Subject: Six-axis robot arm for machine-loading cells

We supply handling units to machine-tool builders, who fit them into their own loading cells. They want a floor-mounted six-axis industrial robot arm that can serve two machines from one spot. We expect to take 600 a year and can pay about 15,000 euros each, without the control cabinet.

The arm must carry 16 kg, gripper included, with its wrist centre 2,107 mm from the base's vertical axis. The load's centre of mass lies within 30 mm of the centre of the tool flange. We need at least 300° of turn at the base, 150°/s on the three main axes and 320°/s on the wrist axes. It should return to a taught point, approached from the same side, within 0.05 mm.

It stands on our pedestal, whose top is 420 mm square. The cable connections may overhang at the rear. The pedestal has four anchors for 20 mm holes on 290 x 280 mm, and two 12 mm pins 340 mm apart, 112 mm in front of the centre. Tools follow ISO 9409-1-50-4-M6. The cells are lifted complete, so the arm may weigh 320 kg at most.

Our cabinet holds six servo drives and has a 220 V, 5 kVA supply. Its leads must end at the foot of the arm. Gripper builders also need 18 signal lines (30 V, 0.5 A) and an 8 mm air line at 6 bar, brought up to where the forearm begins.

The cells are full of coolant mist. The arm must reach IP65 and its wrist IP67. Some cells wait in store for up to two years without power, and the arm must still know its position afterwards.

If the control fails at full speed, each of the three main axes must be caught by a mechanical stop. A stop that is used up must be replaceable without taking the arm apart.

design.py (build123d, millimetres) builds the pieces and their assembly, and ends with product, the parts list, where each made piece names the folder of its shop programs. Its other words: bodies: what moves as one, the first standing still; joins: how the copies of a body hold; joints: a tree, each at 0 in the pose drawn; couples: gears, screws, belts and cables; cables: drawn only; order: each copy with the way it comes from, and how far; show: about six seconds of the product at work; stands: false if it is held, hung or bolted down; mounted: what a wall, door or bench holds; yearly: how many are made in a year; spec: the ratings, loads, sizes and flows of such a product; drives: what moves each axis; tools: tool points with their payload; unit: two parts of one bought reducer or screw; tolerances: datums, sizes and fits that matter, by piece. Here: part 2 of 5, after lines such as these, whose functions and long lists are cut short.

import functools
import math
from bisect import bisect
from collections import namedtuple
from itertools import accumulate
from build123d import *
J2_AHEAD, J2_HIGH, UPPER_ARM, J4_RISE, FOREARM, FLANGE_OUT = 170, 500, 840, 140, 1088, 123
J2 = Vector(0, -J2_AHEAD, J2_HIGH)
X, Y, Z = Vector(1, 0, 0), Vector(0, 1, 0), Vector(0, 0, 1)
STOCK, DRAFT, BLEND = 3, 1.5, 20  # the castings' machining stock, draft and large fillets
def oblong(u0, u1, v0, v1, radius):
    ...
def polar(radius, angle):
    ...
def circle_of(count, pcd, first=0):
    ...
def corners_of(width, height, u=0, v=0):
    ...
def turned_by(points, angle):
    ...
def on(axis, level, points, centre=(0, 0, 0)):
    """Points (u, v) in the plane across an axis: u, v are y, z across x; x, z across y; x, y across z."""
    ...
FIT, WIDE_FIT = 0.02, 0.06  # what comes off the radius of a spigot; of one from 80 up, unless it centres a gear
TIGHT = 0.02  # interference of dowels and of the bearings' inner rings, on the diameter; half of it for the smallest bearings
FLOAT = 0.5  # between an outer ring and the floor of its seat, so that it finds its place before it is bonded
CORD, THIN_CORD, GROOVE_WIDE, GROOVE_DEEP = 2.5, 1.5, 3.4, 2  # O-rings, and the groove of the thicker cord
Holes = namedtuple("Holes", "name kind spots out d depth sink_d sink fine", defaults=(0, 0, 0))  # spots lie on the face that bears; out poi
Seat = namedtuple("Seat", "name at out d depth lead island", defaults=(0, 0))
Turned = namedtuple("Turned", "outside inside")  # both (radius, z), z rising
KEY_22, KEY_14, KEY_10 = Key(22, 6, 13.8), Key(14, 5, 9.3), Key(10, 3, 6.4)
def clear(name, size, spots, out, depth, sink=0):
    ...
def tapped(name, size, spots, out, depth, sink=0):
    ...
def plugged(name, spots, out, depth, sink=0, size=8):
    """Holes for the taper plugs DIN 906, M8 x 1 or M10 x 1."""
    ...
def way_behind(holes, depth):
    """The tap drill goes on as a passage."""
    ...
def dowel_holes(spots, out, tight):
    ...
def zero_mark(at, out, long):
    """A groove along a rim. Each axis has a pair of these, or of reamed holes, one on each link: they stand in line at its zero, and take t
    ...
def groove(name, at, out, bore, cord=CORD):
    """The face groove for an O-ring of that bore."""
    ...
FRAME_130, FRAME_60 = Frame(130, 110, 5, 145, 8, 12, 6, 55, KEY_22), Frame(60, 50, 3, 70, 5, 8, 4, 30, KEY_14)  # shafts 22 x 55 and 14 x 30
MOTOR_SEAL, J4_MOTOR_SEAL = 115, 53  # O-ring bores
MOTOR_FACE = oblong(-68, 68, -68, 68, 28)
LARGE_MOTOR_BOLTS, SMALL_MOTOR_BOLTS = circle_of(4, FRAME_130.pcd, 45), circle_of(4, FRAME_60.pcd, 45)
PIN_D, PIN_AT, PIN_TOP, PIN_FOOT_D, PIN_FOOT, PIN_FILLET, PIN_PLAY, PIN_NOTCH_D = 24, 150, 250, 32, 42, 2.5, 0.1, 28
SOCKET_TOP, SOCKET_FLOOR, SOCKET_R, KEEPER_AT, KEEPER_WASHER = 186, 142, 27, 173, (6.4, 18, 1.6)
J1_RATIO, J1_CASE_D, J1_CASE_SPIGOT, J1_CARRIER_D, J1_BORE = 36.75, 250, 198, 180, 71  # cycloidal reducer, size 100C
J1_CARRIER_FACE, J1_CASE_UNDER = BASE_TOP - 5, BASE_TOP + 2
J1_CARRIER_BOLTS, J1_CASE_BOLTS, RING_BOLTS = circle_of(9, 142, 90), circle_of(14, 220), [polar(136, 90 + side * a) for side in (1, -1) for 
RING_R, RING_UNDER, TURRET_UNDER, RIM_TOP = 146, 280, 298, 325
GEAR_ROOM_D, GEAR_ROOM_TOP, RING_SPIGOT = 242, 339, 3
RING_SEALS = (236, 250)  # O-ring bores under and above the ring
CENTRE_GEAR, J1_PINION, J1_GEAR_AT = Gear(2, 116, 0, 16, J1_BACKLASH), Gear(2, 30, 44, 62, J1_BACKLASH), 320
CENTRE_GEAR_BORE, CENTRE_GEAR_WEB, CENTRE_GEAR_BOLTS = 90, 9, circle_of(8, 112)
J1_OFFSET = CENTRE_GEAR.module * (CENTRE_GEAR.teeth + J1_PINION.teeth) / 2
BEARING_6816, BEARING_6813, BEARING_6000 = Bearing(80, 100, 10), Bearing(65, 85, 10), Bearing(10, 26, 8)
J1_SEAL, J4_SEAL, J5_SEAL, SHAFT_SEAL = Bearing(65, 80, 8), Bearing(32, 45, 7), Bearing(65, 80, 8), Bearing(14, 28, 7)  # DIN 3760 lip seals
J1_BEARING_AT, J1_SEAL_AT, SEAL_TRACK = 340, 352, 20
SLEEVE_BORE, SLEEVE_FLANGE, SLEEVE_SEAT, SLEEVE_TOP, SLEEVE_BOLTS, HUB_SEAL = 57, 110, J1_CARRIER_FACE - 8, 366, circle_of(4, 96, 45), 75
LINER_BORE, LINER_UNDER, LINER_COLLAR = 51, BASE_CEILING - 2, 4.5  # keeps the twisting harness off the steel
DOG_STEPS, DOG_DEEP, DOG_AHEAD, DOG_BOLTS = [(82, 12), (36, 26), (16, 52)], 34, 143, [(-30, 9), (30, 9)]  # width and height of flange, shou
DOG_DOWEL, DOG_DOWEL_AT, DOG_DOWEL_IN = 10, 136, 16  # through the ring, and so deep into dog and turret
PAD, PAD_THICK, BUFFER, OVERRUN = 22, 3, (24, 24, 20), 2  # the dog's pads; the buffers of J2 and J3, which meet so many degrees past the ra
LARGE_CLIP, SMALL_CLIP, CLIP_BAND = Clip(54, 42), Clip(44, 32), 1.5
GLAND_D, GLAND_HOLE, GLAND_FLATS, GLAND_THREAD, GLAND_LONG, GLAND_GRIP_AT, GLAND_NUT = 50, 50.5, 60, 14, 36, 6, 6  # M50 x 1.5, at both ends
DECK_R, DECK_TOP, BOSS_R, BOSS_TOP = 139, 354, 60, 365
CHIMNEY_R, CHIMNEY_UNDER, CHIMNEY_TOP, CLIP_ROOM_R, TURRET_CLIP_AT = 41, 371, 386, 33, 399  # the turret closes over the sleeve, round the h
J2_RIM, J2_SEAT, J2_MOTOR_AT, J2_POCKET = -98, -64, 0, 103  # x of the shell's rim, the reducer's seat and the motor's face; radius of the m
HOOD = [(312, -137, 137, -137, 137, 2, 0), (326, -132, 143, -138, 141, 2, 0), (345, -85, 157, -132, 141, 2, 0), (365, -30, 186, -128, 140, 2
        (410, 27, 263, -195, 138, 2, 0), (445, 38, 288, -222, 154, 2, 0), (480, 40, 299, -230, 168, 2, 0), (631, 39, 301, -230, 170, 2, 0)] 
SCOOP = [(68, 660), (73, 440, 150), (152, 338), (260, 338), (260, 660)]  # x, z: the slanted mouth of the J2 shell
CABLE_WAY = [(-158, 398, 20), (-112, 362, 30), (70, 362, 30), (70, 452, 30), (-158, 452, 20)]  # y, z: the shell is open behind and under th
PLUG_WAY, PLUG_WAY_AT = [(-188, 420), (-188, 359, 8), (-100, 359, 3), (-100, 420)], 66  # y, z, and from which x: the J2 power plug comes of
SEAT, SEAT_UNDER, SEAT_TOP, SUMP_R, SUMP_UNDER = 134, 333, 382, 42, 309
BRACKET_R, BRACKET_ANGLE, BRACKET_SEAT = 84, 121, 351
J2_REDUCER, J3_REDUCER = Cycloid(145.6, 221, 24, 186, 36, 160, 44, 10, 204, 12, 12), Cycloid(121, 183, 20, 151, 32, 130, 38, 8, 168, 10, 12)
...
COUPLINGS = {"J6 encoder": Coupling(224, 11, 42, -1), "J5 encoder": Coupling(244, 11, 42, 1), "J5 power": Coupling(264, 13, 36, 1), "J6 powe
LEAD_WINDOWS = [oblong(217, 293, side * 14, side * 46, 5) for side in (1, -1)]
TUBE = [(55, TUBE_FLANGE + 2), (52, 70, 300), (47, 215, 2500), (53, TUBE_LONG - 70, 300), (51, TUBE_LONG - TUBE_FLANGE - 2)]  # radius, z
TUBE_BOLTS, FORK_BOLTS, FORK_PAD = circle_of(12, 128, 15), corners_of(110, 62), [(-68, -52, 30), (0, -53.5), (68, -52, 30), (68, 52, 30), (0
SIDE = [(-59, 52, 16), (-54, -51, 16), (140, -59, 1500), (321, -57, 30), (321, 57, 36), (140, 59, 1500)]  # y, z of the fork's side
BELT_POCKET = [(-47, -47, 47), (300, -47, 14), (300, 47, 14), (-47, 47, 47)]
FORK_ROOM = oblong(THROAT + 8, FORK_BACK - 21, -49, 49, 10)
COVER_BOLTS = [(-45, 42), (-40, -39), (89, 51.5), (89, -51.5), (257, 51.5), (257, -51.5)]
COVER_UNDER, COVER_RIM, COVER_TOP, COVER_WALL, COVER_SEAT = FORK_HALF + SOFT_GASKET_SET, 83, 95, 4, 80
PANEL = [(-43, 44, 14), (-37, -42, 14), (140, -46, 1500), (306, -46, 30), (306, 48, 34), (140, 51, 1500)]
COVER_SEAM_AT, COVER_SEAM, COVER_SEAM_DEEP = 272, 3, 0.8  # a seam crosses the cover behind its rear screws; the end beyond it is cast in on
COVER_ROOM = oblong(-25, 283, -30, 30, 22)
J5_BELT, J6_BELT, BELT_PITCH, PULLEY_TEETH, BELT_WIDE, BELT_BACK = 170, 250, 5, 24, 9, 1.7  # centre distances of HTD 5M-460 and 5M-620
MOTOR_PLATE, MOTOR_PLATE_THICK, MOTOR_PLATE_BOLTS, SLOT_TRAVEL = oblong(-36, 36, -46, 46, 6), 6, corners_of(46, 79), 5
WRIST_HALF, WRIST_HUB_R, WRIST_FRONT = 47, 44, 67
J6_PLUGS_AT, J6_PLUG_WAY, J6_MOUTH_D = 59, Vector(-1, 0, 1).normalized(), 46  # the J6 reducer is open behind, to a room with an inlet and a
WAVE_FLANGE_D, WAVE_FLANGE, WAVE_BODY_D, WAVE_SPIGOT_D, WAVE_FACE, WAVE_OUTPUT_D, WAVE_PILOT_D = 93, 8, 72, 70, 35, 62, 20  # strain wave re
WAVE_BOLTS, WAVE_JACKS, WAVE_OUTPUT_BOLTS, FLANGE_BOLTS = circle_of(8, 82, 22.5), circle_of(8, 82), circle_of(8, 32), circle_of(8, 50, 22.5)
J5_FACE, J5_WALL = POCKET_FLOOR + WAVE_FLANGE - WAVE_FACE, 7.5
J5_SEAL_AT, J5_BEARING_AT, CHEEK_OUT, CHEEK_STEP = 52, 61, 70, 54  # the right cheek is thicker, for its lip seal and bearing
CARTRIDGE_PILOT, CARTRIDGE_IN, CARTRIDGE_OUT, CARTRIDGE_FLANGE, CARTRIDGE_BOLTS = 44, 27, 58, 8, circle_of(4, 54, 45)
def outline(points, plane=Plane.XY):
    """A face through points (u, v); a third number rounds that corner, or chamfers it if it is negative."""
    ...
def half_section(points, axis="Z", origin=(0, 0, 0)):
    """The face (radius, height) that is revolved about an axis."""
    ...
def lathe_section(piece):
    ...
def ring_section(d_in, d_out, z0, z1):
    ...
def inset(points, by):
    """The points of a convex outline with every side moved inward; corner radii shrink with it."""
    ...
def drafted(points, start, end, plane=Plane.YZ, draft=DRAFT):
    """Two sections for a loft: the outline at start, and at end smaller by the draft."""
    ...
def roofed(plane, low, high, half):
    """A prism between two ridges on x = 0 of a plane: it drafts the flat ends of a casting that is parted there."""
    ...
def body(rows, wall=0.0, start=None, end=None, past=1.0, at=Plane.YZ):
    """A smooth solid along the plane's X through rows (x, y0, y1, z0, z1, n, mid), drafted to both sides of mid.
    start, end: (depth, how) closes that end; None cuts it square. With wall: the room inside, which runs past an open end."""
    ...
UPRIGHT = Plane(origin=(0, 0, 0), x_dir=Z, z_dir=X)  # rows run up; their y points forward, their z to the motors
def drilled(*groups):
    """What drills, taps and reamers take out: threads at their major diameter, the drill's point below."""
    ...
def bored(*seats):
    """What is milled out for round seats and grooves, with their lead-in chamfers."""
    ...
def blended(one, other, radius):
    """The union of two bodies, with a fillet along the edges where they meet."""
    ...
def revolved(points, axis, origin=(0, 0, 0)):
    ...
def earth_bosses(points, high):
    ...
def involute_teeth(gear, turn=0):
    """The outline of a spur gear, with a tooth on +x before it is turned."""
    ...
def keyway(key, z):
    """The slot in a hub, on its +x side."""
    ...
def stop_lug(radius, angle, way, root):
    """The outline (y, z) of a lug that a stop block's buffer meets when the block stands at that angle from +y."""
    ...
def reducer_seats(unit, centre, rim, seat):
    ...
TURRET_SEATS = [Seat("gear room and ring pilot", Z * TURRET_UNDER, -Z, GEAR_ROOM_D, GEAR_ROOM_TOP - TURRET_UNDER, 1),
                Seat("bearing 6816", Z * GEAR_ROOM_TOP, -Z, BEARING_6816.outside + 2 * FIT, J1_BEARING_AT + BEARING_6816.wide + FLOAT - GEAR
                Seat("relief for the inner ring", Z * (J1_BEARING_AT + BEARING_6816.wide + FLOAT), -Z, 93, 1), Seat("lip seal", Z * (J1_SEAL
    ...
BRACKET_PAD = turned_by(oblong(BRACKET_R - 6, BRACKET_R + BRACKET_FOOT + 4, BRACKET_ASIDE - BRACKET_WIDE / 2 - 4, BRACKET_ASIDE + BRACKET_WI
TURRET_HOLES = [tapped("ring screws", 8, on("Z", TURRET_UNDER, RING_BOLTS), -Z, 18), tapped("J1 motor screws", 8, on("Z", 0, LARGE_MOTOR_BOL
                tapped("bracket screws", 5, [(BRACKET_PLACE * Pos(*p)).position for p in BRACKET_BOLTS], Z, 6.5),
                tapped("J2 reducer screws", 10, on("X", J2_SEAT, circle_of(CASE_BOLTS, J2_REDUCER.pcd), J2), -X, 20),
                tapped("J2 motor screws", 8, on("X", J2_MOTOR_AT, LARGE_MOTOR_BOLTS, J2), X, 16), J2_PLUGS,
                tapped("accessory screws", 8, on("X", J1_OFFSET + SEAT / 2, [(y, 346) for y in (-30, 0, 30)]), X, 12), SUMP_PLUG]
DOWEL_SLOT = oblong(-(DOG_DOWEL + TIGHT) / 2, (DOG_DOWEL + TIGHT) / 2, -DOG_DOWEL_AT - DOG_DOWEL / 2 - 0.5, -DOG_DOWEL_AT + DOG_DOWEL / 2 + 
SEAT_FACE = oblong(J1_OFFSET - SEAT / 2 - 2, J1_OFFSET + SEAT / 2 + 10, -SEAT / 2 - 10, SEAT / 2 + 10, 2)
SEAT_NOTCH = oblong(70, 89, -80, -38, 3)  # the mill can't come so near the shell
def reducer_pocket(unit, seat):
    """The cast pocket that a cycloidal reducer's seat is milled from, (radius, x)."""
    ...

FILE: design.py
@functools.cache
def turret_skin():
    half = SEAT / 2
    with BuildPart() as p:
        add(body(HOOD, end=(131, "dome"), at=UPRIGHT))
        extrude(outline(SCOOP, Plane.XZ), 400, both=True, mode=Mode.SUBTRACT)
        extrude(outline([(J2_RIM - STOCK, 660), (J2_RIM - STOCK, 349), (-260, 335), (-260, 660)], Plane.XZ), 400, both=True, mode=Mode.SUBTRACT)
        loft(drafted(CABLE_WAY, J2_MOTOR_AT + 9, 170, draft=-2), mode=Mode.SUBTRACT)
        loft(drafted(PLUG_WAY, PLUG_WAY_AT, 170, draft=-2), mode=Mode.SUBTRACT)
        revolve(half_section([(0, J2_MOTOR_AT + STOCK), (J2_POCKET - 2, J2_MOTOR_AT + STOCK, 4), (J2_POCKET + 4, 170), (0, 170)], "X", J2), Axis(J2, X), mode=Mode.SUBTRACT)
        for angle, way in ((90 - J2_RANGE[0] + OVERRUN, 1), (90 - J2_RANGE[1] - OVERRUN, -1)):
            loft(drafted(inset(stop_lug(J2_BLOCK_R, angle, way, J2_LUG_ROOT), -1.7), 0, LUG_TIP, Plane(J2, Y, X), 1.1))
        revolve(half_section([(0, LUG_TIP - 5), (J2_RIM_R - 1, LUG_TIP - 5), (J2_RIM_R - 2, J2_RIM - STOCK), (0, J2_RIM - STOCK)], "X", J2), Axis(J2, X), mode=Mode.SUBTRACT)
        pocket = reducer_pocket(J2_REDUCER, J2_SEAT)
        revolve(half_section([*pocket, (0, pocket[-1][1])], "X", J2), Axis(J2, X), mode=Mode.SUBTRACT)
        with BuildPart():  # ring and deck
            revolve(half_section([(0, TURRET_UNDER - 9), (RING_R, TURRET_UNDER - 9), (RING_R, RIM_TOP, 2), (DECK_R, RIM_TOP + 3, 2), (DECK_R, DECK_TOP - 4, 6), (DECK_R - 14, DECK_TOP + 3), (0, DECK_TOP + 3)]), Axis.Z)
            add(roofed(Plane.XZ, TURRET_UNDER - 5.5, DECK_TOP + 1, 160), mode=Mode.INTERSECT)
        revolve(half_section([(0, DECK_TOP - 5), (BOSS_R + 5, DECK_TOP - 5), (BOSS_R, BOSS_TOP - 1, 3), (CHIMNEY_R + 1, BOSS_TOP + 1, 3), (CHIMNEY_R, CHIMNEY_TOP - 2, 3), (0, CHIMNEY_TOP + 2)]), Axis.Z)
        with BuildPart():  # seat of the J1 motor
            loft(drafted([(-half - 2, SEAT_UNDER - 2), (half + 2, SEAT_UNDER - 2), (half + 2, SEAT_TOP + 5), (-half - 2, SEAT_TOP + 5)], J1_OFFSET - half, J1_OFFSET + half, draft=1.1))
            fillet(edges().group_by(Axis.X)[-1].sort_by(SortBy.LENGTH)[:2], 14)
            extrude(outline(SEAT_NOTCH, Plane.XY.offset(SEAT_TOP - 1)), 10, dir=Z, mode=Mode.SUBTRACT)
        with BuildPart():  # sump under the pinion
            extrude(outline([(100, -SUMP_R - 2), (J1_OFFSET + SUMP_R, -SUMP_R, SUMP_R - 2), (J1_OFFSET + SUMP_R, SUMP_R, SUMP_R - 2), (100, SUMP_R + 2)], Plane.XY.offset(SUMP_UNDER - 5)), 35, dir=Z)
            split(bisect_by=Plane((J1_OFFSET + SUMP_R, 0, SUMP_UNDER), z_dir=(-0.02, 0, 1)))
            fillet(faces().sort_by(Axis.Z)[0].edges().sort_by(Axis.X)[1:], 10)
    return p.part


@functools.cache
def turret_room():
    r, cored = GEAR_ROOM_D / 2 - STOCK, LARGE_CLIP.bore / 2 - STOCK
    with BuildPart() as p:
        revolve(half_section([(0, TURRET_UNDER - 40), (r, TURRET_UNDER - 40), (r - 1, GEAR_ROOM_TOP, 3), (cored, GEAR_ROOM_TOP, 3), (cored, CHIMNEY_TOP),
                              (CLIP_ROOM_R, CHIMNEY_TOP, 2), (CLIP_ROOM_R, CHIMNEY_TOP + 70), (0, CHIMNEY_TOP + 70)]), Axis.Z)
        with BuildPart():  # hollow in the neck
            extrude(outline([(-58, 335), (-112, 335, 4), (-122, 349, 6), (-148, 366, 5), (-148, 377, 5), (-112, 386, 8), (-58, 386, 10)], Plane.YZ.offset(-8)), 50, dir=-X)
    return p.part


def make_turret():
    with BuildPart() as p:
        add(turret_skin())
        add(turret_room(), mode=Mode.SUBTRACT)
        revolve(ring_section(0, 2 * RING_R + 10, TURRET_UNDER - 10, TURRET_UNDER), Axis.Z, mode=Mode.SUBTRACT)
        revolve(half_section([(0, LUG_TIP - 5), (J2_RIM_R, LUG_TIP - 5), (J2_RIM_R, J2_RIM), (0, J2_RIM)], "X", J2), Axis(J2, X), mode=Mode.SUBTRACT)
        extrude(outline(SEAT_FACE, Plane.XY.offset(SEAT_TOP)), 8, dir=Z, mode=Mode.SUBTRACT)
        extrude(outline(BRACKET_PAD, Plane.XY.offset(BRACKET_SEAT)), 8, dir=Z, mode=Mode.SUBTRACT)
        extrude(outline(MOTOR_FACE, Plane(J2 + X * J2_MOTOR_AT, Y, X)), 12, dir=X, mode=Mode.SUBTRACT)
        for cut in TURRET_SEATS:
            add(bored(cut), mode=Mode.SUBTRACT)
        extrude(outline(DOWEL_SLOT, Plane.XY.offset(TURRET_UNDER)), DOG_DOWEL_IN + 1, dir=Z, mode=Mode.SUBTRACT)
        add(drilled(*TURRET_HOLES), mode=Mode.SUBTRACT)
    return p.part


# ---------------------------------------------------------------- upper arm
HUBS, LUGS = (J2_HUB, J3_HUB), (J2_BLOCK_R, UPPER_ARM - J3_BLOCK_R)
ARM_SEATS = [seat for hub in HUBS for seat in (Seat("carrier pilot", Vector(hub.inner, 0, hub.z), X, hub.reducer.carrier_d, HUB_PILOT, 1), groove("carrier O-ring", (hub.inner - HUB_PILOT, 0, hub.z), X, HUB_SEAL),
                                               Seat("cap seat", Vector(hub.cap - 20, 0, hub.z), -X, CAP_D + 2, 20))]
HUB_HOLES = [clear(f"{joint} carrier screws", hub.reducer.carrier_bolt, on("X", hub.wall, circle_of(hub.reducer.carrier_bolts, CARRIER_PCD, CARRIER_TURN), Z * hub.z), -X, hub.inner - hub.wall + 1, sink=8)
             for joint, hub in zip(("J2", "J3"), HUBS)]
HUB_PLUGS = plugged("plugs of the holding holes", [spot for hub in HUBS for spot in on("X", hub.wall - STOCK, HUB_PLUG_AT, Z * hub.z)], -X, 27)
HUB_OUTLETS = [plugged("outlet plug", [Vector(hub.inner - OUTLET_UNDER, hub.radius, hub.z)], Y, 14, size=10) for hub in HUBS]
OUTLET_WAYS = [way_behind(outlet, hub.radius - OUTLET_AT - OUTLET_WELL + 4) for outlet, hub in zip(HUB_OUTLETS, HUBS)]
CLIP_HOLE = Holes("clip screw", "tap", [CLIP_BOSS_AT], -X, 6, 10.5, CLIP_BOSS_D + 2, 2.5)
ARM_HOLES = [*HUB_HOLES, *(tapped("cap screws", 5, on("X", hub.cap, CAP_BOLTS, Z * hub.z), -X, 9) for hub in HUBS), HUB_PLUGS, *HUB_OUTLETS, *OUTLET_WAYS, ARM_EARTH, CLIP_HOLE,
             tapped("stop block screws", 10, [spot for z in LUGS for spot in on("X", BLOCK_SEAT, BLOCK_BOLTS, Z * z)], X, 17), tapped("hatch screws", 5, on("X", 0, HATCH_BOLTS, HATCH_AT), -X, 8)]
ARM_MARKS = [zero_mark(Vector(hub.inner, *polar(hub.radius + 0.5, way * MARK_ANGLE)) + Z * hub.z, X, 10) for hub, way in zip(HUBS, (1, -1))]
HATCH_SEATS = [Seat("face for the hatch", HATCH_AT - X * 12, -X, HATCH_D + 8, 12), Seat("hatch", HATCH_AT, -X, HATCH_MOUTH, HATCH_DEEP + 4, 0.5)]
LUG_SLOTS = [oblong(-BLOCK[0] / 2 - 0.05, BLOCK[0] / 2 + 0.05, z - 19, z + 19, 3) for z in LUGS]


@functools.cache
def arm_skin():
    lower, upper = (revolved([(0, hub.outer), (hub.radius - 1, hub.outer, hub.edge), (hub.radius + 1, ARM_PARTING), (hub.radius - 1, hub.inner + STOCK), (0, hub.inner + STOCK)], "X", Z * hub.z) for hub in HUBS)
    with BuildPart() as p:
        add(blended(blended(body(BEAM, at=UPRIGHT), lower, BLEND), upper, BLEND))
        for hub in HUBS:
            floor = hub.inner - HUB_RECESS
            revolve(half_section([(0, floor), (HUB_RECESS_R, floor, 3), (HUB_RECESS_R + 1, floor + 20), (0, floor + 20)], "X", Z * hub.z), Axis(Z * hub.z, X), mode=Mode.SUBTRACT)
            well, deep = Vector(0, OUTLET_AT, hub.z), hub.inner - OUTLET_UNDER - 6
            revolve(half_section([(0, deep), (OUTLET_WELL, deep, 2), (OUTLET_WELL + 1, floor + 20), (0, floor + 20)], "X", well), Axis(well, X), mode=Mode.SUBTRACT)
        for z0, z1 in ((100, LUGS[0] + 14), (LUGS[1] - 14, UPPER_ARM - 80)):
            loft(drafted(oblong(-LUG_HALF - 2, LUG_HALF + 2, z0, z1, 8), ARM_PARTING + 8, BLOCK_SEAT + LUG_SHOULDER, draft=2))
        revolve(half_section([(0, -STOCK), (HATCH_D / 2 + 1, -STOCK, 1.5), (HATCH_D / 2 + 5, 30), (0, 30)], "X", HATCH_AT), Axis(HATCH_AT, X))
    return p.part


@functools.cache
def arm_room():
    with BuildPart() as p:
        add(body(BEAM_ROOM, at=UPRIGHT))
        for hub in HUBS:
            mouth, floor, wide = HUB_MOUTH / 2, hub.wall - STOCK, hub.radius - 14
            revolve(half_section([(0, hub.cap - 50), (mouth - 2, hub.cap - 50), (mouth, hub.cap + 15, 3), (wide, hub.cap + 18, 12), (wide, floor, 12), (0, floor)], "X", Z * hub.z), Axis(Z * hub.z, X))
        add(earth_bosses(ARM_EARTH, 8), mode=Mode.SUBTRACT)
        revolve(half_section([(0, -6), (HATCH_BOSS_R + 6, -6), (HATCH_BOSS_R, HATCH_DEEP, 3), (0, HATCH_DEEP)], "X", HATCH_AT), Axis(HATCH_AT, X), mode=Mode.SUBTRACT)
        revolve(half_section([(0, -2), (CLIP_BOSS_D / 2, -2), (CLIP_BOSS_D / 2 + 1, 16), (0, 16)], "X", CLIP_BOSS_AT), Axis(CLIP_BOSS_AT, X), mode=Mode.SUBTRACT)
        revolve(half_section([(0, -35), (HATCH_MOUTH / 2 - STOCK - 2, -35), (HATCH_MOUTH / 2 - STOCK, HATCH_DEEP + 5), (0, HATCH_DEEP + 5)], "X", HATCH_AT), Axis(HATCH_AT, X))
    return p.part


def make_upper_arm():
    with BuildPart() as p:
        add(arm_skin())
        add(arm_room(), mode=Mode.SUBTRACT)
        for hub in HUBS:
            revolve(half_section([(0, hub.inner), (hub.radius + 5, hub.inner), (hub.radius + 5, hub.inner + 10), (0, hub.inner + 10)], "X", Z * hub.z), Axis(Z * hub.z, X), mode=Mode.SUBTRACT)
        for slot in LUG_SLOTS:
            extrude(outline(slot, Plane.YZ.offset(BLOCK_SEAT)), LUG_SHOULDER + 1, dir=X, mode=Mode.SUBTRACT)
        for cut in (*ARM_SEATS, *HATCH_SEATS, *ARM_MARKS):
            add(bored(cut), mode=Mode.SUBTRACT)
        add(drilled(*ARM_HOLES), mode=Mode.SUBTRACT)
    return p.part


# ---------------------------------------------------------------- elbow housing
ELBOW_SEATS = [*reducer_seats(J3_REDUCER, Vector(), J3_RIM, J3_SEAT), Seat("J3 motor pilot", X * J3_CAVITY, -X, FRAME_130.pilot, J3_MOTOR_AT - J3_CAVITY + 4), groove("J3 motor O-ring", X * J3_MOTOR_AT, X, MOTOR_SEAL),
               Seat("face for the gland", ENTRY_AT - X * 4, -X, ENTRY_FACE_D, 4), Seat("gland", ENTRY_AT, -X, GLAND_HOLE, ENTRY_WALL + 4, 0.5), Seat("face for the gland's nut", ENTRY_AT + X * (ENTRY_WALL + 4), X, ENTRY_FACE_D, 4),
               zero_mark(Vector(J3_RIM, *polar(106, -MARK_ANGLE)), -X, 10)]
ACCESS_PLUGS = plugged("access plugs", on("Y", ACCESS_AT, SMALL_MOTOR_BOLTS[:2], Z * (J4_RISE + J4_OFFSET)), Y, ACCESS_WALL + 2, size=10)._replace(sink_d=12, sink=16)
ACCESS_WAYS = way_behind(ACCESS_PLUGS, 45)
J3_PLUGS = plugged("J3 grease plugs", on("Y", 108, [(-2, 22), (-2, -22)]), Y, 14, sink=10)
ELBOW_HOLES = [tapped("J3 reducer screws", 8, on("X", J3_SEAT, circle_of(CASE_BOLTS, J3_REDUCER.pcd)), -X, 18), tapped("J3 motor screws", 8, on("X", J3_MOTOR_AT, LARGE_MOTOR_BOLTS), X, 16),
               tapped("gear case screws", 8, on("Y", ELBOW_FRONT, CASE_BOLTS_AT + CASE_TOP_BOLTS, Z * J4_RISE), -Y, FRONT_WALL + 4), dowel_holes(on("Y", ELBOW_FRONT, CASE_DOWELS, Z * J4_RISE), -Y, tight=True),
               tapped("cover screws", 4, on("Y", ELBOW_BACK, ELBOW_COVER_BOLTS, (ELBOW_COVER_AT[0], 0, ELBOW_COVER_AT[1])), Y, 7.5), J3_PLUGS,
               way_behind(J3_PLUGS, 46), ACCESS_PLUGS, ACCESS_WAYS, tapped("accessory screws", 6, on("Z", TOP_PAD_Z, corners_of(TOP_PADS, TOP_PADS, 0, TOP_PAD_Y)), Z, 7)]


@functools.cache
def j3_shell():
    with BuildPart() as p:
        revolve(half_section([(0, J3_RIM - STOCK), *J3_SHELL, (0, J3_SHELL[-1][1])], "X"), Axis.X)
        split(bisect_by=J3_MOUTH, keep=Keep.BOTTOM)
        fillet(faces().filter_by(GeomType.PLANE).sort_by(Axis.X)[-1].edges(), 6)
    return p.part


def gussets():
    with BuildPart() as p:
        for z, crest, flank, hollow in GUSSETS:
            half = [(flank + 8, GUSSET_BACK), (flank, crest, GUSSET_WIDE / 2), (flank - GUSSET_WIDE, crest, GUSSET_WIDE / 2)]
            with BuildSketch(Plane.XY.offset(z)):
                add(outline([*half, (0, crest + hollow, 24), *((-x, *rest) for x, *rest in half[::-1])]))
        loft(ruled=True)
    return p.part


def lug_plan(lug):
    """Its outline as y, z."""
    return turned_by([(r, lug.way * (LUG_FACE + behind), *rest) for r, behind, *rest in lug.plan], lug.angle)


def j3_lug(lug):
    side = Plane((0, 0, 0), x_dir=(0, *polar(1, lug.angle + 90)), z_dir=(0, *polar(1, lug.angle)))
    with BuildPart() as p:
        loft(drafted(lug_plan(lug), lug.root, LUG_TIP - 1, draft=1.1))
        extrude(outline([(lug.way * (LUG_FACE + behind), *rest) for behind, *rest in lug.side], side), 150, both=True, mode=Mode.INTERSECT)
    return p.part


@functools.cache
def elbow_skin():
    housing = blended(body(HOUSING), body(RIDGE), BLEND) & roofed(Plane.XY, ELBOW_FRONT - 45, ELBOW_BACK + 5, 120)
    with BuildPart() as p:
        add(blended(blended(housing, j3_shell(), 10), gussets(), 5))
        add(roofed(Plane.XY, ELBOW_FRONT - 5.5, 200, 170), mode=Mode.INTERSECT)
        for y in (TOP_PAD_Y - TOP_PADS / 2, TOP_PAD_Y + TOP_PADS / 2):
            with BuildPart():  # a pair of pads with round ends
                end = TOP_PADS / 2 + 8.5
                extrude(outline([(0, y - 9), (end, y - 8.2, 8), (end, y + 8.2, 8), (0, y + 9), (-end, y + 8.2, 8), (-end, y - 8.2, 8)], Plane.XY.offset(TOP_PAD_Z - 25)), 30, dir=Z)
                add(roofed(Plane.XZ, TOP_PAD_Z - 24, TOP_PAD_Z + STOCK, 40), mode=Mode.INTERSECT)
        with BuildPart():  # pad for the cover
            extrude(outline(COVER_PAD, Plane.XZ.offset(-30)), ELBOW_BACK + 6 - 30, dir=Y)
            add(roofed(Plane.XY, 30.5, ELBOW_BACK + 5, 120), mode=Mode.INTERSECT)
        x, y, z = ACCESS_PLUGS.spots[0]
        with BuildPart():  # bosses of the access plugs
            extrude(outline([(-x - ACCESS_R, z - 22), (x + ACCESS_R, z - 22), (x + ACCESS_R, z + ACCESS_R - 0.5, ACCESS_R), (0, z + ACCESS_R + 0.5), (-x - ACCESS_R, z + ACCESS_R - 0.5, ACCESS_R)], Plane.XZ.offset(-y - 1)), 50, dir=-Y)
            add(roofed(Plane.XY, y - 48, y + 0.4, 120), mode=Mode.INTERSECT)
        for lug in J3_LUGS:
            add(j3_lug(lug))
        revolve(half_section(LUG_RIB, "X").rotate(Axis.X, LUG_RIB_ENDS[0] - 90), Axis.X, LUG_RIB_ENDS[1] - LUG_RIB_ENDS[0])
        revolve(half_section([(0, LUG_TIP - 5), (103, LUG_TIP - 5), (101, J3_RIM - STOCK), (0, J3_RIM - STOCK)], "X"), Axis.X, mode=Mode.SUBTRACT)
        with BuildPart(mode=Mode.SUBTRACT):  # the motor's pocket, flat on top
            revolve(half_section([(0, J3_MOTOR_AT + STOCK), (J3_POCKET, J3_MOTOR_AT + STOCK, 4), (J3_POCKET + 3.5, 170), (0, 170)], "X"), Axis.X)
            split(bisect_by=Plane((J3_MOTOR_AT, 0, J3_POCKET_FLAT), z_dir=(-0.025, 0, 1)), keep=Keep.BOTTOM)
        pocket = reducer_pocket(J3_REDUCER, J3_SEAT)[:-1]
        revolve(half_section([*pocket, (pocket[-1][0] - 2, J3_CAVITY, 5), (0, J3_CAVITY)], "X"), Axis.X, mode=Mode.SUBTRACT)
    return p.part


@functools.cache
def elbow_room():
    front, back = ELBOW_FRONT + FRONT_WALL, ELBOW_BACK - BACK_WALL
    with BuildPart() as p:
        add(body(HOUSING, ELBOW_WALL))
        add(body(RIDGE, RIDGE_WALL))
        for spot in ACCESS_PLUGS.spots:
            revolve(half_section([(0, -ACCESS_WALL), (ACCESS_R - 1, -ACCESS_WALL, 1.5), (ACCESS_R + 2, 0), (ACCESS_R + 2, 24, 6), (0, 24)], "Y", spot), Axis(spot, Y), mode=Mode.SUBTRACT)
        revolve(half_section([(0, 0), (ENTRY_FACE_D / 2 + 2, 0), (ENTRY_FACE_D / 2 - 1, ENTRY_WALL + STOCK, 2), (0, ENTRY_WALL + STOCK)], "X", ENTRY_AT), Axis(ENTRY_AT, X), mode=Mode.SUBTRACT)
        loft(drafted(LUG_BOSS, LUG_BOSS_AT, J3_RIM, draft=-5), mode=Mode.SUBTRACT)
        with BuildPart():
            extrude(outline(GUSSET_ROOM, Plane.YZ.offset(GUSSET_ROOM_X[0])), GUSSET_ROOM_X[1] - GUSSET_ROOM_X[0], dir=X)
            fillet(faces().filter_by(Axis.X).edges(), 4)
        revolve(half_section([(0, -120), (104, -120), (104, 120), (0, 120)], "X"), Axis.X, mode=Mode.SUBTRACT)
        with Locations((0, front, J4_RISE)):
            Box(300, back - front, 300, align=(Align.CENTER, Align.MIN, Align.CENTER), mode=Mode.INTERSECT)
        extrude(outline(MOTOR_GATE, Plane.XZ.offset(-front - 5)), FRONT_WALL + 50, dir=-Y)
        extrude(outline(ELBOW_MOUTH, Plane((ELBOW_COVER_AT[0], back - 35, ELBOW_COVER_AT[1]), X, -Y)), BACK_WALL + 70, dir=Y)
    return p.part


def make_elbow_housing():
    with BuildPart() as p:
        add(elbow_skin())
        add(elbow_room(), mode=Mode.SUBTRACT)
        extrude(outline(oblong(-120, 120, 30, 280, 5), Plane.XZ.offset(-ELBOW_FRONT)), 10, dir=-Y, mode=Mode.SUBTRACT)
        extrude(outline(oblong(-90, 100, 78, 210, 5), Plane.XZ.offset(-ELBOW_BACK)), 10, dir=Y, mode=Mode.SUBTRACT)
        extrude(outline(oblong(-45, 45, TOP_PAD_Y - 42, TOP_PAD_Y + 42, 5), Plane.XY.offset(TOP_PAD_Z)), 10, dir=Z, mode=Mode.SUBTRACT)
        revolve(half_section([(0, LUG_TIP - 1), (107, LUG_TIP - 1), (107, J3_RIM), (0, J3_RIM)], "X"), Axis.X, mode=Mode.SUBTRACT)
        extrude(outline(MOTOR_FACE, Plane.YZ.offset(J3_MOTOR_AT)), 12, dir=X, mode=Mode.SUBTRACT)
        for cut in ELBOW_SEATS:
            add(bored(cut), mode=Mode.SUBTRACT)
        for holes in ELBOW_HOLES:
            add(drilled(holes), mode=Mode.SUBTRACT)
    return p.part

# ---------------------------------------------------------------- J4 gear case
CASE_SEATS = [Seat("gear room and reducer pilot", Z * CASE_FRONT, Z, CASE_ROOM_D, CASE_FRONT - CASE_PLATE, 0.5), Seat("motor pilot and pinion room", Y * J4_OFFSET, -Z, FRAME_60.pilot, J4_PINION.z1 + 1, 0.5),
              Seat("lip seal", Vector(), -Z, J4_SEAL.outside, J4_SEAL.wide, 0.5), Seat("way for the sleeve", Z * J4_SEAL.wide, -Z, J4_SEAL.bore + 2, CASE_PLATE - J4_SEAL.wide + 1),
              Seat("room for the pinion's screw", Vector(0, J4_OFFSET, J4_PINION.z1 + 1), -Z, 22, 5)]
J4_MOTOR_GROOVE = groove("motor O-ring", Y * J4_OFFSET, -Z, J4_MOTOR_SEAL, THIN_CORD)
TOP_BOLT_SEATS = [Seat("seat of an upper screw", spot, Z, 2 * CASE_EAR_R + 1, CASE_FRONT - CASE_PLATE) for spot in on("Z", CASE_FRONT, CASE_TOP_BOLTS)]
CASE_MOUNT = clear("gear case screws", 8, on("Z", CASE_PLATE, CASE_BOLTS_AT + CASE_TOP_BOLTS), Z, CASE_PLATE + STOCK + 1)
J4_PLUG, J4_OUTLET = plugged("J4 grease plug", [Vector(80, 22, 22)], X, 26, sink=6), plugged("J4 outlet plug", [Vector(-CASE_NECK_R - 2, 0, 22)], -X, 21)
CASE_HOLES = [CASE_MOUNT, tapped("J4 reducer screws", 5, on("Z", CASE_FRONT, J4_CASE_BOLTS), Z, 15), tapped("motor screws", 5, on("Z", 0, SMALL_MOTOR_BOLTS, Y * J4_OFFSET), -Z, 10),
              tapped("liner screws", 3, on("Z", 0, J4_LINER_BOLTS), -Z, 7.5), dowel_holes(on("Z", 0, CASE_DOWELS), -Z, tight=False), J4_PLUG, J4_OUTLET]


@functools.cache
def gear_case_skin():
    with BuildPart() as p:
        with BuildPart():
            loft(drafted(CASE_PAD, -STOCK, CASE_PLATE, Plane.XY, 4))
            fillet(edges().group_by(Axis.Z)[-1], 3)
        revolve(half_section([(0, -STOCK), (CASE_NECK_R + 2, -STOCK), (CASE_NECK_R, CASE_FRONT + STOCK), (0, CASE_FRONT + STOCK)]), Axis.Z)
        revolve(half_section([(0, -STOCK), (49, -STOCK), (45, CASE_FRONT - 3, 10), (0, CASE_FRONT - 3)], origin=Y * J4_OFFSET), Axis(Y * J4_OFFSET, Z))
        for ear in on("Z", 0, CASE_TOP_BOLTS):
            revolve(half_section([(0, -STOCK), (CASE_EAR_R + 0.5, -STOCK), (CASE_EAR_R, CASE_PLATE + STOCK), (0, CASE_PLATE + STOCK)], origin=ear), Axis(ear, Z))
        x, y, z = J4_PLUG.spots[0]
        with BuildPart():  # boss of the grease plug
            extrude(outline([(y - 12, CASE_PLATE - 2), (y + 12, CASE_PLATE - 2), (y + 11, z + 11, 11), (y - 11, z + 11, 11)], Plane.YZ.offset(x - 20)), 28, dir=X)
            split(bisect_by=Plane((x + 3.5, y, z), z_dir=(1, 0, 0.035)), keep=Keep.BOTTOM)
        revolve(half_section([(0, CASE_PLATE + STOCK), (CASE_ROOM_D / 2 - STOCK - 1, CASE_PLATE + STOCK, 4), (CASE_ROOM_D / 2 - STOCK + 0.5, 60), (0, 60)]), Axis.Z, mode=Mode.SUBTRACT)
    return p.part


def make_j4_gear_case():
    with BuildPart() as p:
        add(gear_case_skin())
        Box(300, 300, CASE_FRONT, align=(Align.CENTER, Align.CENTER, Align.MIN), mode=Mode.INTERSECT)
        for cut in (*CASE_SEATS, J4_MOTOR_GROOVE, *TOP_BOLT_SEATS):
            add(bored(cut), mode=Mode.SUBTRACT)
        add(drilled(*CASE_HOLES), mode=Mode.SUBTRACT)
    return p.part


# ---------------------------------------------------------------- forearm tube
TUBE_REAR_HOLES = clear("collar screws", 6, on("Z", TUBE_FLANGE, TUBE_BOLTS), Z, TUBE_FLANGE + TUBE_SPIGOT + STOCK)
TUBE_FRONT_HOLES = clear("fork screws", 8, on("Z", TUBE_LONG - TUBE_FLANGE, FORK_BOLTS), -Z, TUBE_FLANGE + TUBE_SPIGOT + STOCK)
TUBE_SEAL_SEAT = Seat("seat of the harness seal", Z * (TUBE_LONG + TUBE_SPIGOT), Z, TUBE_SEAL_D, TUBE_SEAL, 1)
TUBE_DOWELS = [dowel_holes(on("Z", 0, [COLLAR_DOWEL]), -Z, tight=False), dowel_holes(on("Z", TUBE_LONG, [FORK_DOWEL]), Z, tight=False)]
TUBE_BACKS = [(TUBE[0][0] + 2, TUBE_FLANGE), (TUBE[-1][0] + 2, TUBE_LONG - TUBE_FLANGE - 6)]  # the flanges' backs are cut from these radii, 6 wide


@functools.cache
def tube_skin():
    stub, over = TUBE_SPIGOT_D / 2 + STOCK, TUBE_SPIGOT + 3
    with BuildPart() as p:
        revolve(half_section([(0, -over), (stub, -over), (stub + 1, 0), (TUBE[0][0], 0), *TUBE, (TUBE[-1][0], TUBE_LONG), (stub + 1, TUBE_LONG), (stub, TUBE_LONG + over), (0, TUBE_LONG + over)]), Axis.Z)
        add(roofed(Plane.XZ, 0.5 - over, TUBE_LONG + over - 0.5, 80), mode=Mode.INTERSECT)
        with BuildPart():
            revolve(ring_section(0, TUBE_FLANGE_D, -5, TUBE_FLANGE + 5), Axis.Z)
            add(roofed(Plane.XZ, -3.5, TUBE_FLANGE + 3.2, 80), mode=Mode.INTERSECT)
        with BuildPart():
            extrude(outline(FORK_PAD, Plane.XY.offset(TUBE_LONG - TUBE_FLANGE - 5)), TUBE_FLANGE + 10, dir=Z)
            add(roofed(Plane.XZ, TUBE_LONG - TUBE_FLANGE - 3.2, TUBE_LONG + 3.5, 80), mode=Mode.INTERSECT)
        for (r, _), back, way in zip(TUBE_BACKS, (TUBE_FLANGE, TUBE_LONG - TUBE_FLANGE), (1, -1)):  # the cut behind each flange runs out in a cone, and leaves no square ledge
            revolve(half_section([(0, back), (r + 0.4, back), (r + 0.4, back + way * 3.4), (r - 3, back + way * 6.8), (0, back + way * 6.8)]), Axis.Z)
    return p.part


@functools.cache
def tube_room():
    r = TUBE_BORE / 2
    with BuildPart() as p:
        revolve(half_section([(0, -60), (r, -60), (r, 12, 10), (TUBE[1][0] - TUBE_WALL, 40, 20), (TUBE[2][0] - TUBE_WALL, TUBE[2][1], 2500), (TUBE[3][0] - TUBE_WALL, TUBE_LONG - 45, 20),
                              (r, TUBE_LONG - 12, 10), (r, TUBE_LONG + 60), (0, TUBE_LONG + 60)]), Axis.Z)
    return p.part


def make_forearm_tube():
    r = TUBE_SPIGOT_D / 2 - WIDE_FIT
    with BuildPart() as p:
        add(tube_skin())
        add(tube_room(), mode=Mode.SUBTRACT)
        revolve(half_section([(0, -TUBE_SPIGOT), (r, -TUBE_SPIGOT, -0.5), (r, 0), (100, 0), (100, TUBE_LONG), (r, TUBE_LONG), (r, TUBE_LONG + TUBE_SPIGOT, -0.5), (0, TUBE_LONG + TUBE_SPIGOT)]), Axis.Z, mode=Mode.INTERSECT)
        for radius, z in TUBE_BACKS:
            revolve(ring_section(2 * radius, 200, z, z + 6), Axis.Z, mode=Mode.SUBTRACT)
        add(bored(TUBE_SEAL_SEAT), mode=Mode.SUBTRACT)
        add(drilled(TUBE_REAR_HOLES, TUBE_FRONT_HOLES, *TUBE_DOWELS), mode=Mode.SUBTRACT)
    return p.part


# ---------------------------------------------------------------- wrist fork and its covers
BELT_SIDES = ((1, J5_BELT), (-1, J6_BELT))
POCKETS = [(1, BELT_POCKET, POCKET_FLOOR), (-1, BELT_POCKET, CHEEK_OUT), (-1, [(CHEEK_STEP, -47, 14), *BELT_POCKET[1:3], (CHEEK_STEP, 47, 14)], POCKET_FLOOR)]  # side, outline, floor
FORK_SEATS = [Seat("J5 reducer pilot", X * POCKET_FLOOR, X, WAVE_BODY_D, POCKET_FLOOR - CHEEK_IN + 1, 0.5), Seat("bearing 6813", -X * CHEEK_OUT, -X, BEARING_6813.outside + 2 * FIT, CHEEK_OUT - J5_BEARING_AT + FLOAT, 0.5),
              Seat("lip seal", -X * (J5_BEARING_AT - FLOAT), -X, J5_SEAL.outside, J5_BEARING_AT - FLOAT - J5_SEAL_AT, 0.5), Seat("way for the cartridge", -X * J5_SEAL_AT, -X, WAVE_BODY_D + 2, J5_SEAL_AT - CHEEK_IN + 1),
              Seat("tube pilot", Y * FORK_BACK, Y, TUBE_SPIGOT_D, TUBE_SPIGOT + 1, 0.5)]
FORK_ZERO, WRIST_ZERO = (Holes("J5 zero hole", "ream", [spot], Z, 5, 7) for spot in (Vector(-55, 0, 55), Vector(-38, 0, WRIST_HUB_R + 0.5)))
COUPLING_HOLES = tapped("coupling screws", 3, [Vector(POCKET_FLOOR, coupling.y + COUPLING_EAR, 0) for coupling in COUPLINGS.values()], X, 11)
FORK_HOLES = [tapped("J5 reducer screws", 5, on("X", POCKET_FLOOR, WAVE_BOLTS), X, 12), tapped("tube screws", 8, on("Y", FORK_BACK, FORK_BOLTS), Y, 17.5), dowel_holes(on("Y", FORK_BACK, [FORK_DOWEL]), Y, tight=True),
              *(tapped("motor plate screws", 5, on("X", side * POCKET_FLOOR, MOTOR_PLATE_BOLTS, Y * y), X * side, 12) for side, y in BELT_SIDES),
              *(tapped("cover screws", 4, on("X", side * FORK_HALF, COVER_BOLTS), X * side, 9) for side in (1, -1)), COUPLING_HOLES, FORK_ZERO]
FORK_WINDOW = [(-36, -33, 5), (36, -33, 5), (36, 33, 5), (15, 33, 3), (15, 44, 5), (-15, 44, 5), (-15, 33, 3), (-36, 33, 5)]  # a wrist motor and its plugs pass


@functools.cache
def fork_skin():
    with BuildPart() as p:
        for side in (1, -1):
            loft(drafted(inset(SIDE, -1.4), 0, side * (FORK_HALF + STOCK), draft=1.1))
        with BuildPart():  # pad for the tube
            extrude(outline(FORK_PAD, Plane.XZ.offset(-290)), FORK_BACK + 5 - 290, dir=Y)
            add(roofed(Plane.XY, 200, FORK_BACK + 4, 80), mode=Mode.INTERSECT)
        for side, shape, floor in POCKETS[::2]:
            loft(drafted(inset(shape, STOCK + 1), side * (floor + STOCK), side * (FORK_HALF + 10), draft=-3), mode=Mode.SUBTRACT)
        revolve(half_section([(0, -FORK_HALF - 10), (J5_SEAL.outside / 2 - STOCK, -FORK_HALF - 10), (J5_SEAL.outside / 2 - STOCK - 2, -POCKET_FLOOR, 3), (0, -POCKET_FLOOR)], "X"), Axis.X, mode=Mode.SUBTRACT)
    return p.part


@functools.cache
def fork_room():
    with BuildPart() as p:
        with BuildPart():
            extrude(outline(FORK_ROOM, Plane.YZ), CHEEK_IN, both=True)
            fillet(edges().group_by(Axis.X)[0] + edges().group_by(Axis.X)[-1], 3)
        for side, y in (*BELT_SIDES, (-1, J5_BELT)):  # the longer J5 motor ends in the far wall
            extrude(outline(FORK_WINDOW, Plane((side * 40, y, 0), Y, X)), 70, dir=X * side)
        for window in LEAD_WINDOWS:
            extrude(outline(window, Plane.YZ.offset(40)), 70, dir=X)
        revolve(half_section([(0, FORK_BACK - 30), (TUBE_BORE / 2 + 4, FORK_BACK - 30), (TUBE_BORE / 2 + 4, FORK_BACK + 50), (0, FORK_BACK + 50)], "Y"), Axis.Y)
    return p.part


@functools.cache
def fork_gap():
    with BuildPart() as p:
        extrude(outline(oblong(-CHEEK_IN, CHEEK_IN, -110, THROAT, 18)), 90, both=True)
    return p.part


def make_wrist_fork():
    with BuildPart() as p:
        add(fork_skin())
        add([fork_room(), fork_gap()], mode=Mode.SUBTRACT)
        with Locations((0, FORK_BACK, 0)):
            Box(2 * FORK_HALF, 500, 200, align=(Align.CENTER, Align.MAX, Align.CENTER), mode=Mode.INTERSECT)
        for side, shape, floor in POCKETS:
            extrude(outline(shape, Plane.YZ.offset(side * floor)), 20, dir=X * side, mode=Mode.SUBTRACT)
        for cut in FORK_SEATS:
            add(bored(cut), mode=Mode.SUBTRACT)
        add(drilled(*FORK_HOLES), mode=Mode.SUBTRACT)
    return p.part


def cover_holes(side):
    return clear("cover screws", 4, on("X", side * COVER_SEAT, COVER_BOLTS), X * side, COVER_SEAT - COVER_UNDER + STOCK, sink=16)


@functools.cache
def cover_room(side):
    with BuildPart() as p:
        loft(drafted(COVER_ROOM, side * (COVER_TOP - COVER_WALL), side * (COVER_UNDER - STOCK - 1), draft=-24))
        fillet(p.edges().group_by(Axis.X)[-1 if side > 0 else 0], 3)
    return p.part


@functools.cache
def cover_skin(side):
    with BuildPart() as p:
        with BuildPart():
            loft(drafted(SIDE, side * (COVER_UNDER - STOCK), side * COVER_RIM, draft=3))
            fillet(edges().group_by(Axis.X)[-1 if side > 0 else 0], 3)
        with BuildPart():
            loft(drafted(PANEL, side * (COVER_RIM - 1), side * COVER_TOP, draft=42))
            fillet(edges().group_by(Axis.X)[-1 if side > 0 else 0], 3)
        with BuildPart(mode=Mode.SUBTRACT):  # the seam
            wedge = [(COVER_TOP + 1, -COVER_SEAM / 2), (COVER_TOP + 1, COVER_SEAM / 2), (COVER_RIM - 2, COVER_SEAM / 3), (COVER_RIM - 2, -COVER_SEAM / 3)]
            extrude(outline([(side * x, COVER_SEAM_AT + y) for x, y in wedge]), 100, both=True)
            add(Pos(X * -side * COVER_SEAM_DEEP) * p.part, mode=Mode.SUBTRACT)
        add(cover_room(side), mode=Mode.SUBTRACT)
    return p.part


def side_cover(side):
    with BuildPart() as p:
        add(cover_skin(side))
        split(bisect_by=Plane((side * COVER_UNDER, 0, 0), z_dir=X * side), keep=Keep.TOP)
        add(drilled(cover_holes(side)), mode=Mode.SUBTRACT)
    return p.part


def make_left_cover():
    return side_cover(1)


def make_right_cover():
    return side_cover(-1)


# ---------------------------------------------------------------- wrist body
WRIST_SEATS = [Seat("cup over the J5 reducer", X * WRIST_HALF, X, WAVE_BODY_D + 2, WRIST_HALF - J5_FACE - 2, 0.5), Seat("J5 output face and pilot", X * (J5_FACE + 2), X, WAVE_BODY_D + 2, 2, 0, WAVE_PILOT_D - 2 * FIT),
               Seat("cross cartridge", -X * WRIST_HALF, -X, CARTRIDGE_PILOT, WRIST_HALF + J5_FACE - J5_WALL, 0.5), Seat("J6 reducer pilot", -Y * WRIST_FRONT, -Y, WAVE_SPIGOT_D, WRIST_FRONT - WRIST_HALF, 0.5),
               Seat("J6 cartridge", -Y * WRIST_HALF, -Y, CARTRIDGE_PILOT, WRIST_HALF - 6, 0.5), zero_mark(Vector(0, -WRIST_FRONT, WAVE_FLANGE_D / 2 + 1), -Y, 10)]  # the mate of this mark is the tool flange's pin hole
J5_OUTPUT_HOLES = clear("J5 output screws", 6, on("X", J5_FACE - J5_WALL, WAVE_OUTPUT_BOLTS), -X, J5_WALL + 6)
WRIST_PLUGS = [*(plugged(name, [out * (WRIST_HUB_R + 1.5)], out, 26) for name, out in (("mitre gears' grease plug", Z), ("mitre gears' outlet plug", -Z))),
               *(plugged(name, [out * (WAVE_FLANGE_D / 2 + 0.5) - Y * J6_PLUGS_AT], out, 14) for name, out in (("J6 grease plug", J6_PLUG_WAY), ("J6 outlet plug", -J6_PLUG_WAY)))]
WRIST_HOLES = [J5_OUTPUT_HOLES, tapped("cross cartridge screws", 4, on("X", -WRIST_HALF, CARTRIDGE_BOLTS), -X, 10), tapped("J6 cartridge screws", 4, on("Y", -WRIST_HALF, CARTRIDGE_BOLTS), -Y, 10),
               tapped("J6 reducer screws", 5, on("Y", -WRIST_FRONT, WAVE_BOLTS), -Y, 12), *WRIST_PLUGS, WRIST_ZERO]


@functools.cache
def wrist_skin():
    side, front = WRIST_HALF + 4, WRIST_FRONT + 4
    with BuildPart() as p:
        hub = revolved([(0, -side), (WRIST_HUB_R - 1, -side), (WRIST_HUB_R + 1, 0, 300), (WRIST_HUB_R - 1, side), (0, side)], "X")
        add(blended(hub, revolved([(0, -5), (36, -5), (WAVE_FLANGE_D / 2, -48, 40), (WAVE_FLANGE_D / 2, -front), (0, -front)], "Y"), 8))
        add(roofed(Plane.ZX, 0.5 - side, side - 0.5, 60), mode=Mode.INTERSECT)
        add(roofed(Plane.ZY, 0.5 - front, 100, 60), mode=Mode.INTERSECT)
    return p.part


def make_wrist_body():
    with BuildPart() as p:
        add(wrist_skin())
        with Locations((0, -WRIST_FRONT, 0)):
            Box(2 * WRIST_HALF, 200, 200, align=(Align.CENTER, Align.MIN, Align.CENTER), mode=Mode.INTERSECT)
        for cut in WRIST_SEATS:
            add(bored(cut), mode=Mode.SUBTRACT)
        add(drilled(*WRIST_HOLES), mode=Mode.SUBTRACT)
    return p.part


# ================================================================ turned pieces
def from_z(points, zero):
    return [(r, z - zero, *rest) for r, z, *rest in points]


SLEEVE_THICK, SLEEVE_LONG = J1_CARRIER_FACE - SLEEVE_SEAT - 0.1, SLEEVE_TOP - SLEEVE_SEAT
J1_SLEEVE = Turned([(SLEEVE_FLANGE / 2 - 0.1, 0, -0.5), (SLEEVE_FLANGE / 2 - 0.1, SLEEVE_THICK, -0.3), (J1_SEAL.bore / 2 + 0.5, SLEEVE_THICK),
                    (J1_SEAL.bore / 2 + 0.5, SLEEVE_LONG - SEAL_TRACK), (J1_SEAL.bore / 2, SLEEVE_LONG - SEAL_TRACK), (J1_SEAL.bore / 2, SLEEVE_LONG, -1.5)],
                   [(SLEEVE_BORE / 2, 0, -1), (SLEEVE_BORE / 2, SLEEVE_LONG, -1)])
J1_SLEEVE_HOLES = clear("base screws", 4, on("Z", 0, SLEEVE_BOLTS), -Z, SLEEVE_THICK + 1)


def make_j1_sleeve():
    with BuildPart() as p:
        revolve(lathe_section(J1_SLEEVE), Axis.Z)
        add(drilled(J1_SLEEVE_HOLES), mode=Mode.SUBTRACT)
    return p.part


LINER_LONG = SLEEVE_TOP + LINER_COLLAR - LINER_UNDER
J1_LINER = Turned([(SLEEVE_BORE / 2 - 0.2, 0, -0.5), (SLEEVE_BORE / 2 - 0.2, LINER_LONG - LINER_COLLAR), (J1_SEAL.bore / 2 - 1, LINER_LONG - LINER_COLLAR), (J1_SEAL.bore / 2 - 1, LINER_LONG, -0.5)],
                  [(LINER_BORE / 2, 0, -1.8), (LINER_BORE / 2, LINER_LONG, -1.8)])


def make_j1_liner():
    with BuildPart() as p:
        revolve(lathe_section(J1_LINER), Axis.Z)
    return p.part


PIN_LONG = PIN_TOP - SOCKET_FLOOR
STOP_PIN = Turned([(PIN_FOOT_D / 2 - PIN_PLAY, 0, -1), (PIN_FOOT_D / 2 - PIN_PLAY, PIN_FOOT, -0.3), (PIN_D / 2, PIN_FOOT, PIN_FILLET), (PIN_D / 2, PIN_LONG, -1)], [(0, 0), (0, PIN_LONG)])


def make_stop_pin():
    with BuildPart() as p:
        revolve(lathe_section(STOP_PIN), Axis.Z)
    return p.part


RING_THICK = TURRET_UNDER - RING_UNDER
TURRET_RING = Turned([(RING_R, 0, -1), (RING_R, RING_THICK, -1), (GEAR_ROOM_D / 2 - FIT, RING_THICK), (GEAR_ROOM_D / 2 - FIT, RING_THICK + RING_SPIGOT, -0.5)],
                     [(J1_CASE_SPIGOT / 2, 0, -0.5), (J1_CASE_SPIGOT / 2, RING_THICK + RING_SPIGOT, -0.5)])
RING_GROOVES = [groove("lower O-ring", (0, 0, 0), -Z, RING_SEALS[0]), groove("upper O-ring", Z * RING_THICK, Z, RING_SEALS[1])]
PIN_NOTCH = Seat("notch for the stop pin", Vector(0, PIN_AT, RING_THICK), Z, PIN_NOTCH_D, RING_THICK + 0.5)
RING_HOLES = [clear("J1 reducer screws", 10, on("Z", 10, J1_CASE_BOLTS), Z, 11, sink=11), clear("turret screws", 8, on("Z", 8.5, RING_BOLTS), -Z, 10.5, sink=8.5),
              tapped("stop dog screws", 10, on("Z", 0, DOG_BOLTS, -Y * DOG_AHEAD), -Z, RING_THICK + 3), Holes("dog's dowel", "ream", [-Y * DOG_DOWEL_AT], -Z, DOG_DOWEL - TIGHT, RING_THICK + 1)]


def make_turret_ring():
    with BuildPart() as p:
        revolve(lathe_section(TURRET_RING), Axis.Z)
        add(bored(*RING_GROOVES, PIN_NOTCH), mode=Mode.SUBTRACT)
        add(drilled(*RING_HOLES), mode=Mode.SUBTRACT)
    return p.part


ARM_HATCH = Turned([(HATCH_MOUTH / 2 - 0.2, -HATCH_SPIGOT, -0.5), (HATCH_MOUTH / 2 - 0.2, 0), (HATCH_D / 2, 0, -0.3), (HATCH_D / 2, HATCH_THICK, -1)], [(0, -HATCH_SPIGOT), (0, HATCH_THICK)])
HATCH_GROOVE = groove("O-ring", (0, 0, 0), -Z, HATCH_SEAL, THIN_CORD)
HATCH_HOLES = clear("arm screws", 5, on("Z", 0, HATCH_BOLTS), -Z, HATCH_THICK + 1)


def make_arm_hatch():
    with BuildPart() as p:
        revolve(lathe_section(ARM_HATCH), Axis.Z)
        add(bored(HATCH_GROOVE), mode=Mode.SUBTRACT)
        add(drilled(HATCH_HOLES), mode=Mode.SUBTRACT)
    return p.part


def tip_radius(gear):
    return gear.module * (gear.teeth / 2 + 1)


def gear_blank(gear, inside, hub=()):
    return Turned([*hub, (tip_radius(gear), gear.z0, -0.4), (tip_radius(gear), gear.z1, -0.4)], inside)


def pinion_blank(frame, gear, hub, sink=0):
    """Its bore is 0.5 longer than the shaft, so that the end screw clamps it against the collar."""
    r, end = frame.key.shaft / 2, frame.shaft + 0.5
    bore = [(r, end), (sink / 2, end), (sink / 2, gear.z1, -0.5)] if sink else [(r, end, -0.5)]
    return gear_blank(gear, [(r, frame.collar, -0.5), *bore], [(hub / 2, frame.collar, -0.5), (hub / 2, gear.z0)])


CENTRE_GEAR_BLANK = gear_blank(CENTRE_GEAR, [(CENTRE_GEAR_BORE / 2, 0, -0.5), (CENTRE_GEAR_BORE / 2, CENTRE_GEAR_WEB, -0.5), (100, CENTRE_GEAR_WEB, -1.5), (100, CENTRE_GEAR.z1, -0.5)])
CENTRE_GEAR_HOLES = clear("hub screws", 6, on("Z", CENTRE_GEAR_WEB, CENTRE_GEAR_BOLTS), Z, CENTRE_GEAR_WEB + 1)
J1_PINION_BLANK = pinion_blank(FRAME_130, J1_PINION, 40, sink=30)
J4_GEAR_BLANK = gear_blank(J4_GEAR, [(J4_INPUT_D / 2, z, -0.5) for z in (J4_GEAR.z0, J4_GEAR.z1)])
J4_GEAR_HOLES = clear("hub screws", 4, on("Z", 4.5, J4_GEAR_BOLTS), -Z, 8.5, sink=4.5)
J4_PINION_BLANK = pinion_blank(FRAME_60, J4_PINION, 28)


def spur_gear(gear, blank, holes=None, key=None):
    with BuildPart() as p:
        revolve(lathe_section(blank), Axis.Z)
        with BuildSketch(Plane.XY.offset(gear.z0)):
            Circle(tip_radius(gear) + 2)
            add(involute_teeth(gear), mode=Mode.SUBTRACT)
        extrude(amount=gear.z1 - gear.z0, mode=Mode.SUBTRACT)
        if holes:
            add(drilled(holes), mode=Mode.SUBTRACT)
        if key:
            extrude(keyway(key, 0), gear.z1, mode=Mode.SUBTRACT)
    return p.part


def make_j1_centre_gear():
    return spur_gear(CENTRE_GEAR, CENTRE_GEAR_BLANK, holes=CENTRE_GEAR_HOLES)


def make_j1_pinion():
    return spur_gear(J1_PINION, J1_PINION_BLANK, key=KEY_22)


def make_j4_gear():
    return spur_gear(J4_GEAR, J4_GEAR_BLANK, holes=J4_GEAR_HOLES)


def make_j4_pinion():
    return spur_gear(J4_PINION, J4_PINION_BLANK, key=KEY_14)


BLUE_RING = Turned([(BLUE_D / 2, 0.3, -0.3), (BLUE_D / 2, BLUE_LONG, -1)], [(J4_FLANGE_D / 2 + 0.1, 0.3, -0.5), (J4_FLANGE_D / 2 + 0.1, J4_FLANGE), (J4_OUTPUT_D / 2 + 1, J4_FLANGE), (J4_OUTPUT_D / 2 + 1, BLUE_LONG, -0.5)])
BLUE_RING_HOLES = clear("J4 reducer screws", 5, on("Z", BLUE_LONG - 6, J4_CASE_BOLTS), Z, BLUE_LONG - 5.5 - J4_FLANGE, sink=6)
RING_MARK, COLLAR_MARK = zero_mark(Vector(BLUE_D / 2 + 2, 0, BLUE_LONG), Z, 6), zero_mark(Vector(COLLAR_D / 2 + 2, 0, COLLAR_LONG), Z, COLLAR_LONG + 0.5)


def make_j4_ring():
    with BuildPart() as p:
        revolve(lathe_section(BLUE_RING), Axis.Z)
        add(drilled(BLUE_RING_HOLES), mode=Mode.SUBTRACT)
        add(bored(RING_MARK), mode=Mode.SUBTRACT)
    return p.part


COLLAR = Turned([(COLLAR_D / 2, 0, -1), (COLLAR_D / 2, COLLAR_LONG, -1)],
                [(J4_PILOT_D / 2, 0, -0.5), (J4_PILOT_D / 2, COLLAR_LONG - TUBE_SPIGOT - 1), (TUBE_SPIGOT_D / 2, COLLAR_LONG - TUBE_SPIGOT - 1), (TUBE_SPIGOT_D / 2, COLLAR_LONG, -0.5)])
COLLAR_HOLES = [clear("J4 output screws", 5, on("Z", 12, J4_OUTPUT_BOLTS), Z, 13, sink=12), tapped("tube screws", 6, on("Z", COLLAR_LONG, TUBE_BOLTS), Z, 18),
                dowel_holes(on("Z", COLLAR_LONG, [COLLAR_DOWEL]), Z, tight=True)]


def make_forearm_collar():
    with BuildPart() as p:
        revolve(lathe_section(COLLAR), Axis.Z)
        add(drilled(*COLLAR_HOLES), mode=Mode.SUBTRACT)
        add(bored(COLLAR_MARK), mode=Mode.SUBTRACT)
    return p.part


J4_SLEEVE = Turned([(J4_SEAL.bore / 2, -J4_SLEEVE_LONG, -1), (J4_SEAL.bore / 2, SEAL_TRACK - J4_SLEEVE_LONG), (J4_SEAL.bore / 2 + 0.4, SEAL_TRACK + 2 - J4_SLEEVE_LONG), (J4_SEAL.bore / 2 + 0.4, 0),
                    (J4_PILOT_D / 2 - 1, 0, -0.3), (J4_PILOT_D / 2 - 1, 4, -0.3)], [(J4_SLEEVE_BORE / 2, -J4_SLEEVE_LONG, -0.3), (J4_SLEEVE_BORE / 2, 4, -1.5)])
J4_SLEEVE_HOLES = clear("screws", 4, on("Z", 4, J4_SLEEVE_BOLTS), Z, 5)


def make_j4_sleeve():
    with BuildPart() as p:
        revolve(lathe_section(J4_SLEEVE), Axis.Z)
        add(drilled(J4_SLEEVE_HOLES), mode=Mode.SUBTRACT)
    return p.part


J4_LINER = Turned([(J4_LINER_FLANGE_D / 2, -J4_LINER_FLANGE, -0.3), (J4_LINER_FLANGE_D / 2, 0, -0.3), (J4_SLEEVE_BORE / 2 - 0.5, 0), (J4_SLEEVE_BORE / 2 - 0.5, J4_LINER_LONG, -0.3)],
                  [(J4_LINER_BORE / 2, -J4_LINER_FLANGE, 4), (J4_LINER_BORE / 2, J4_LINER_LONG, 1.5)])
J4_LINER_HOLES = clear("gear case screws", 3, on("Z", -J4_LINER_FLANGE, J4_LINER_BOLTS), -Z, J4_LINER_FLANGE + 1)
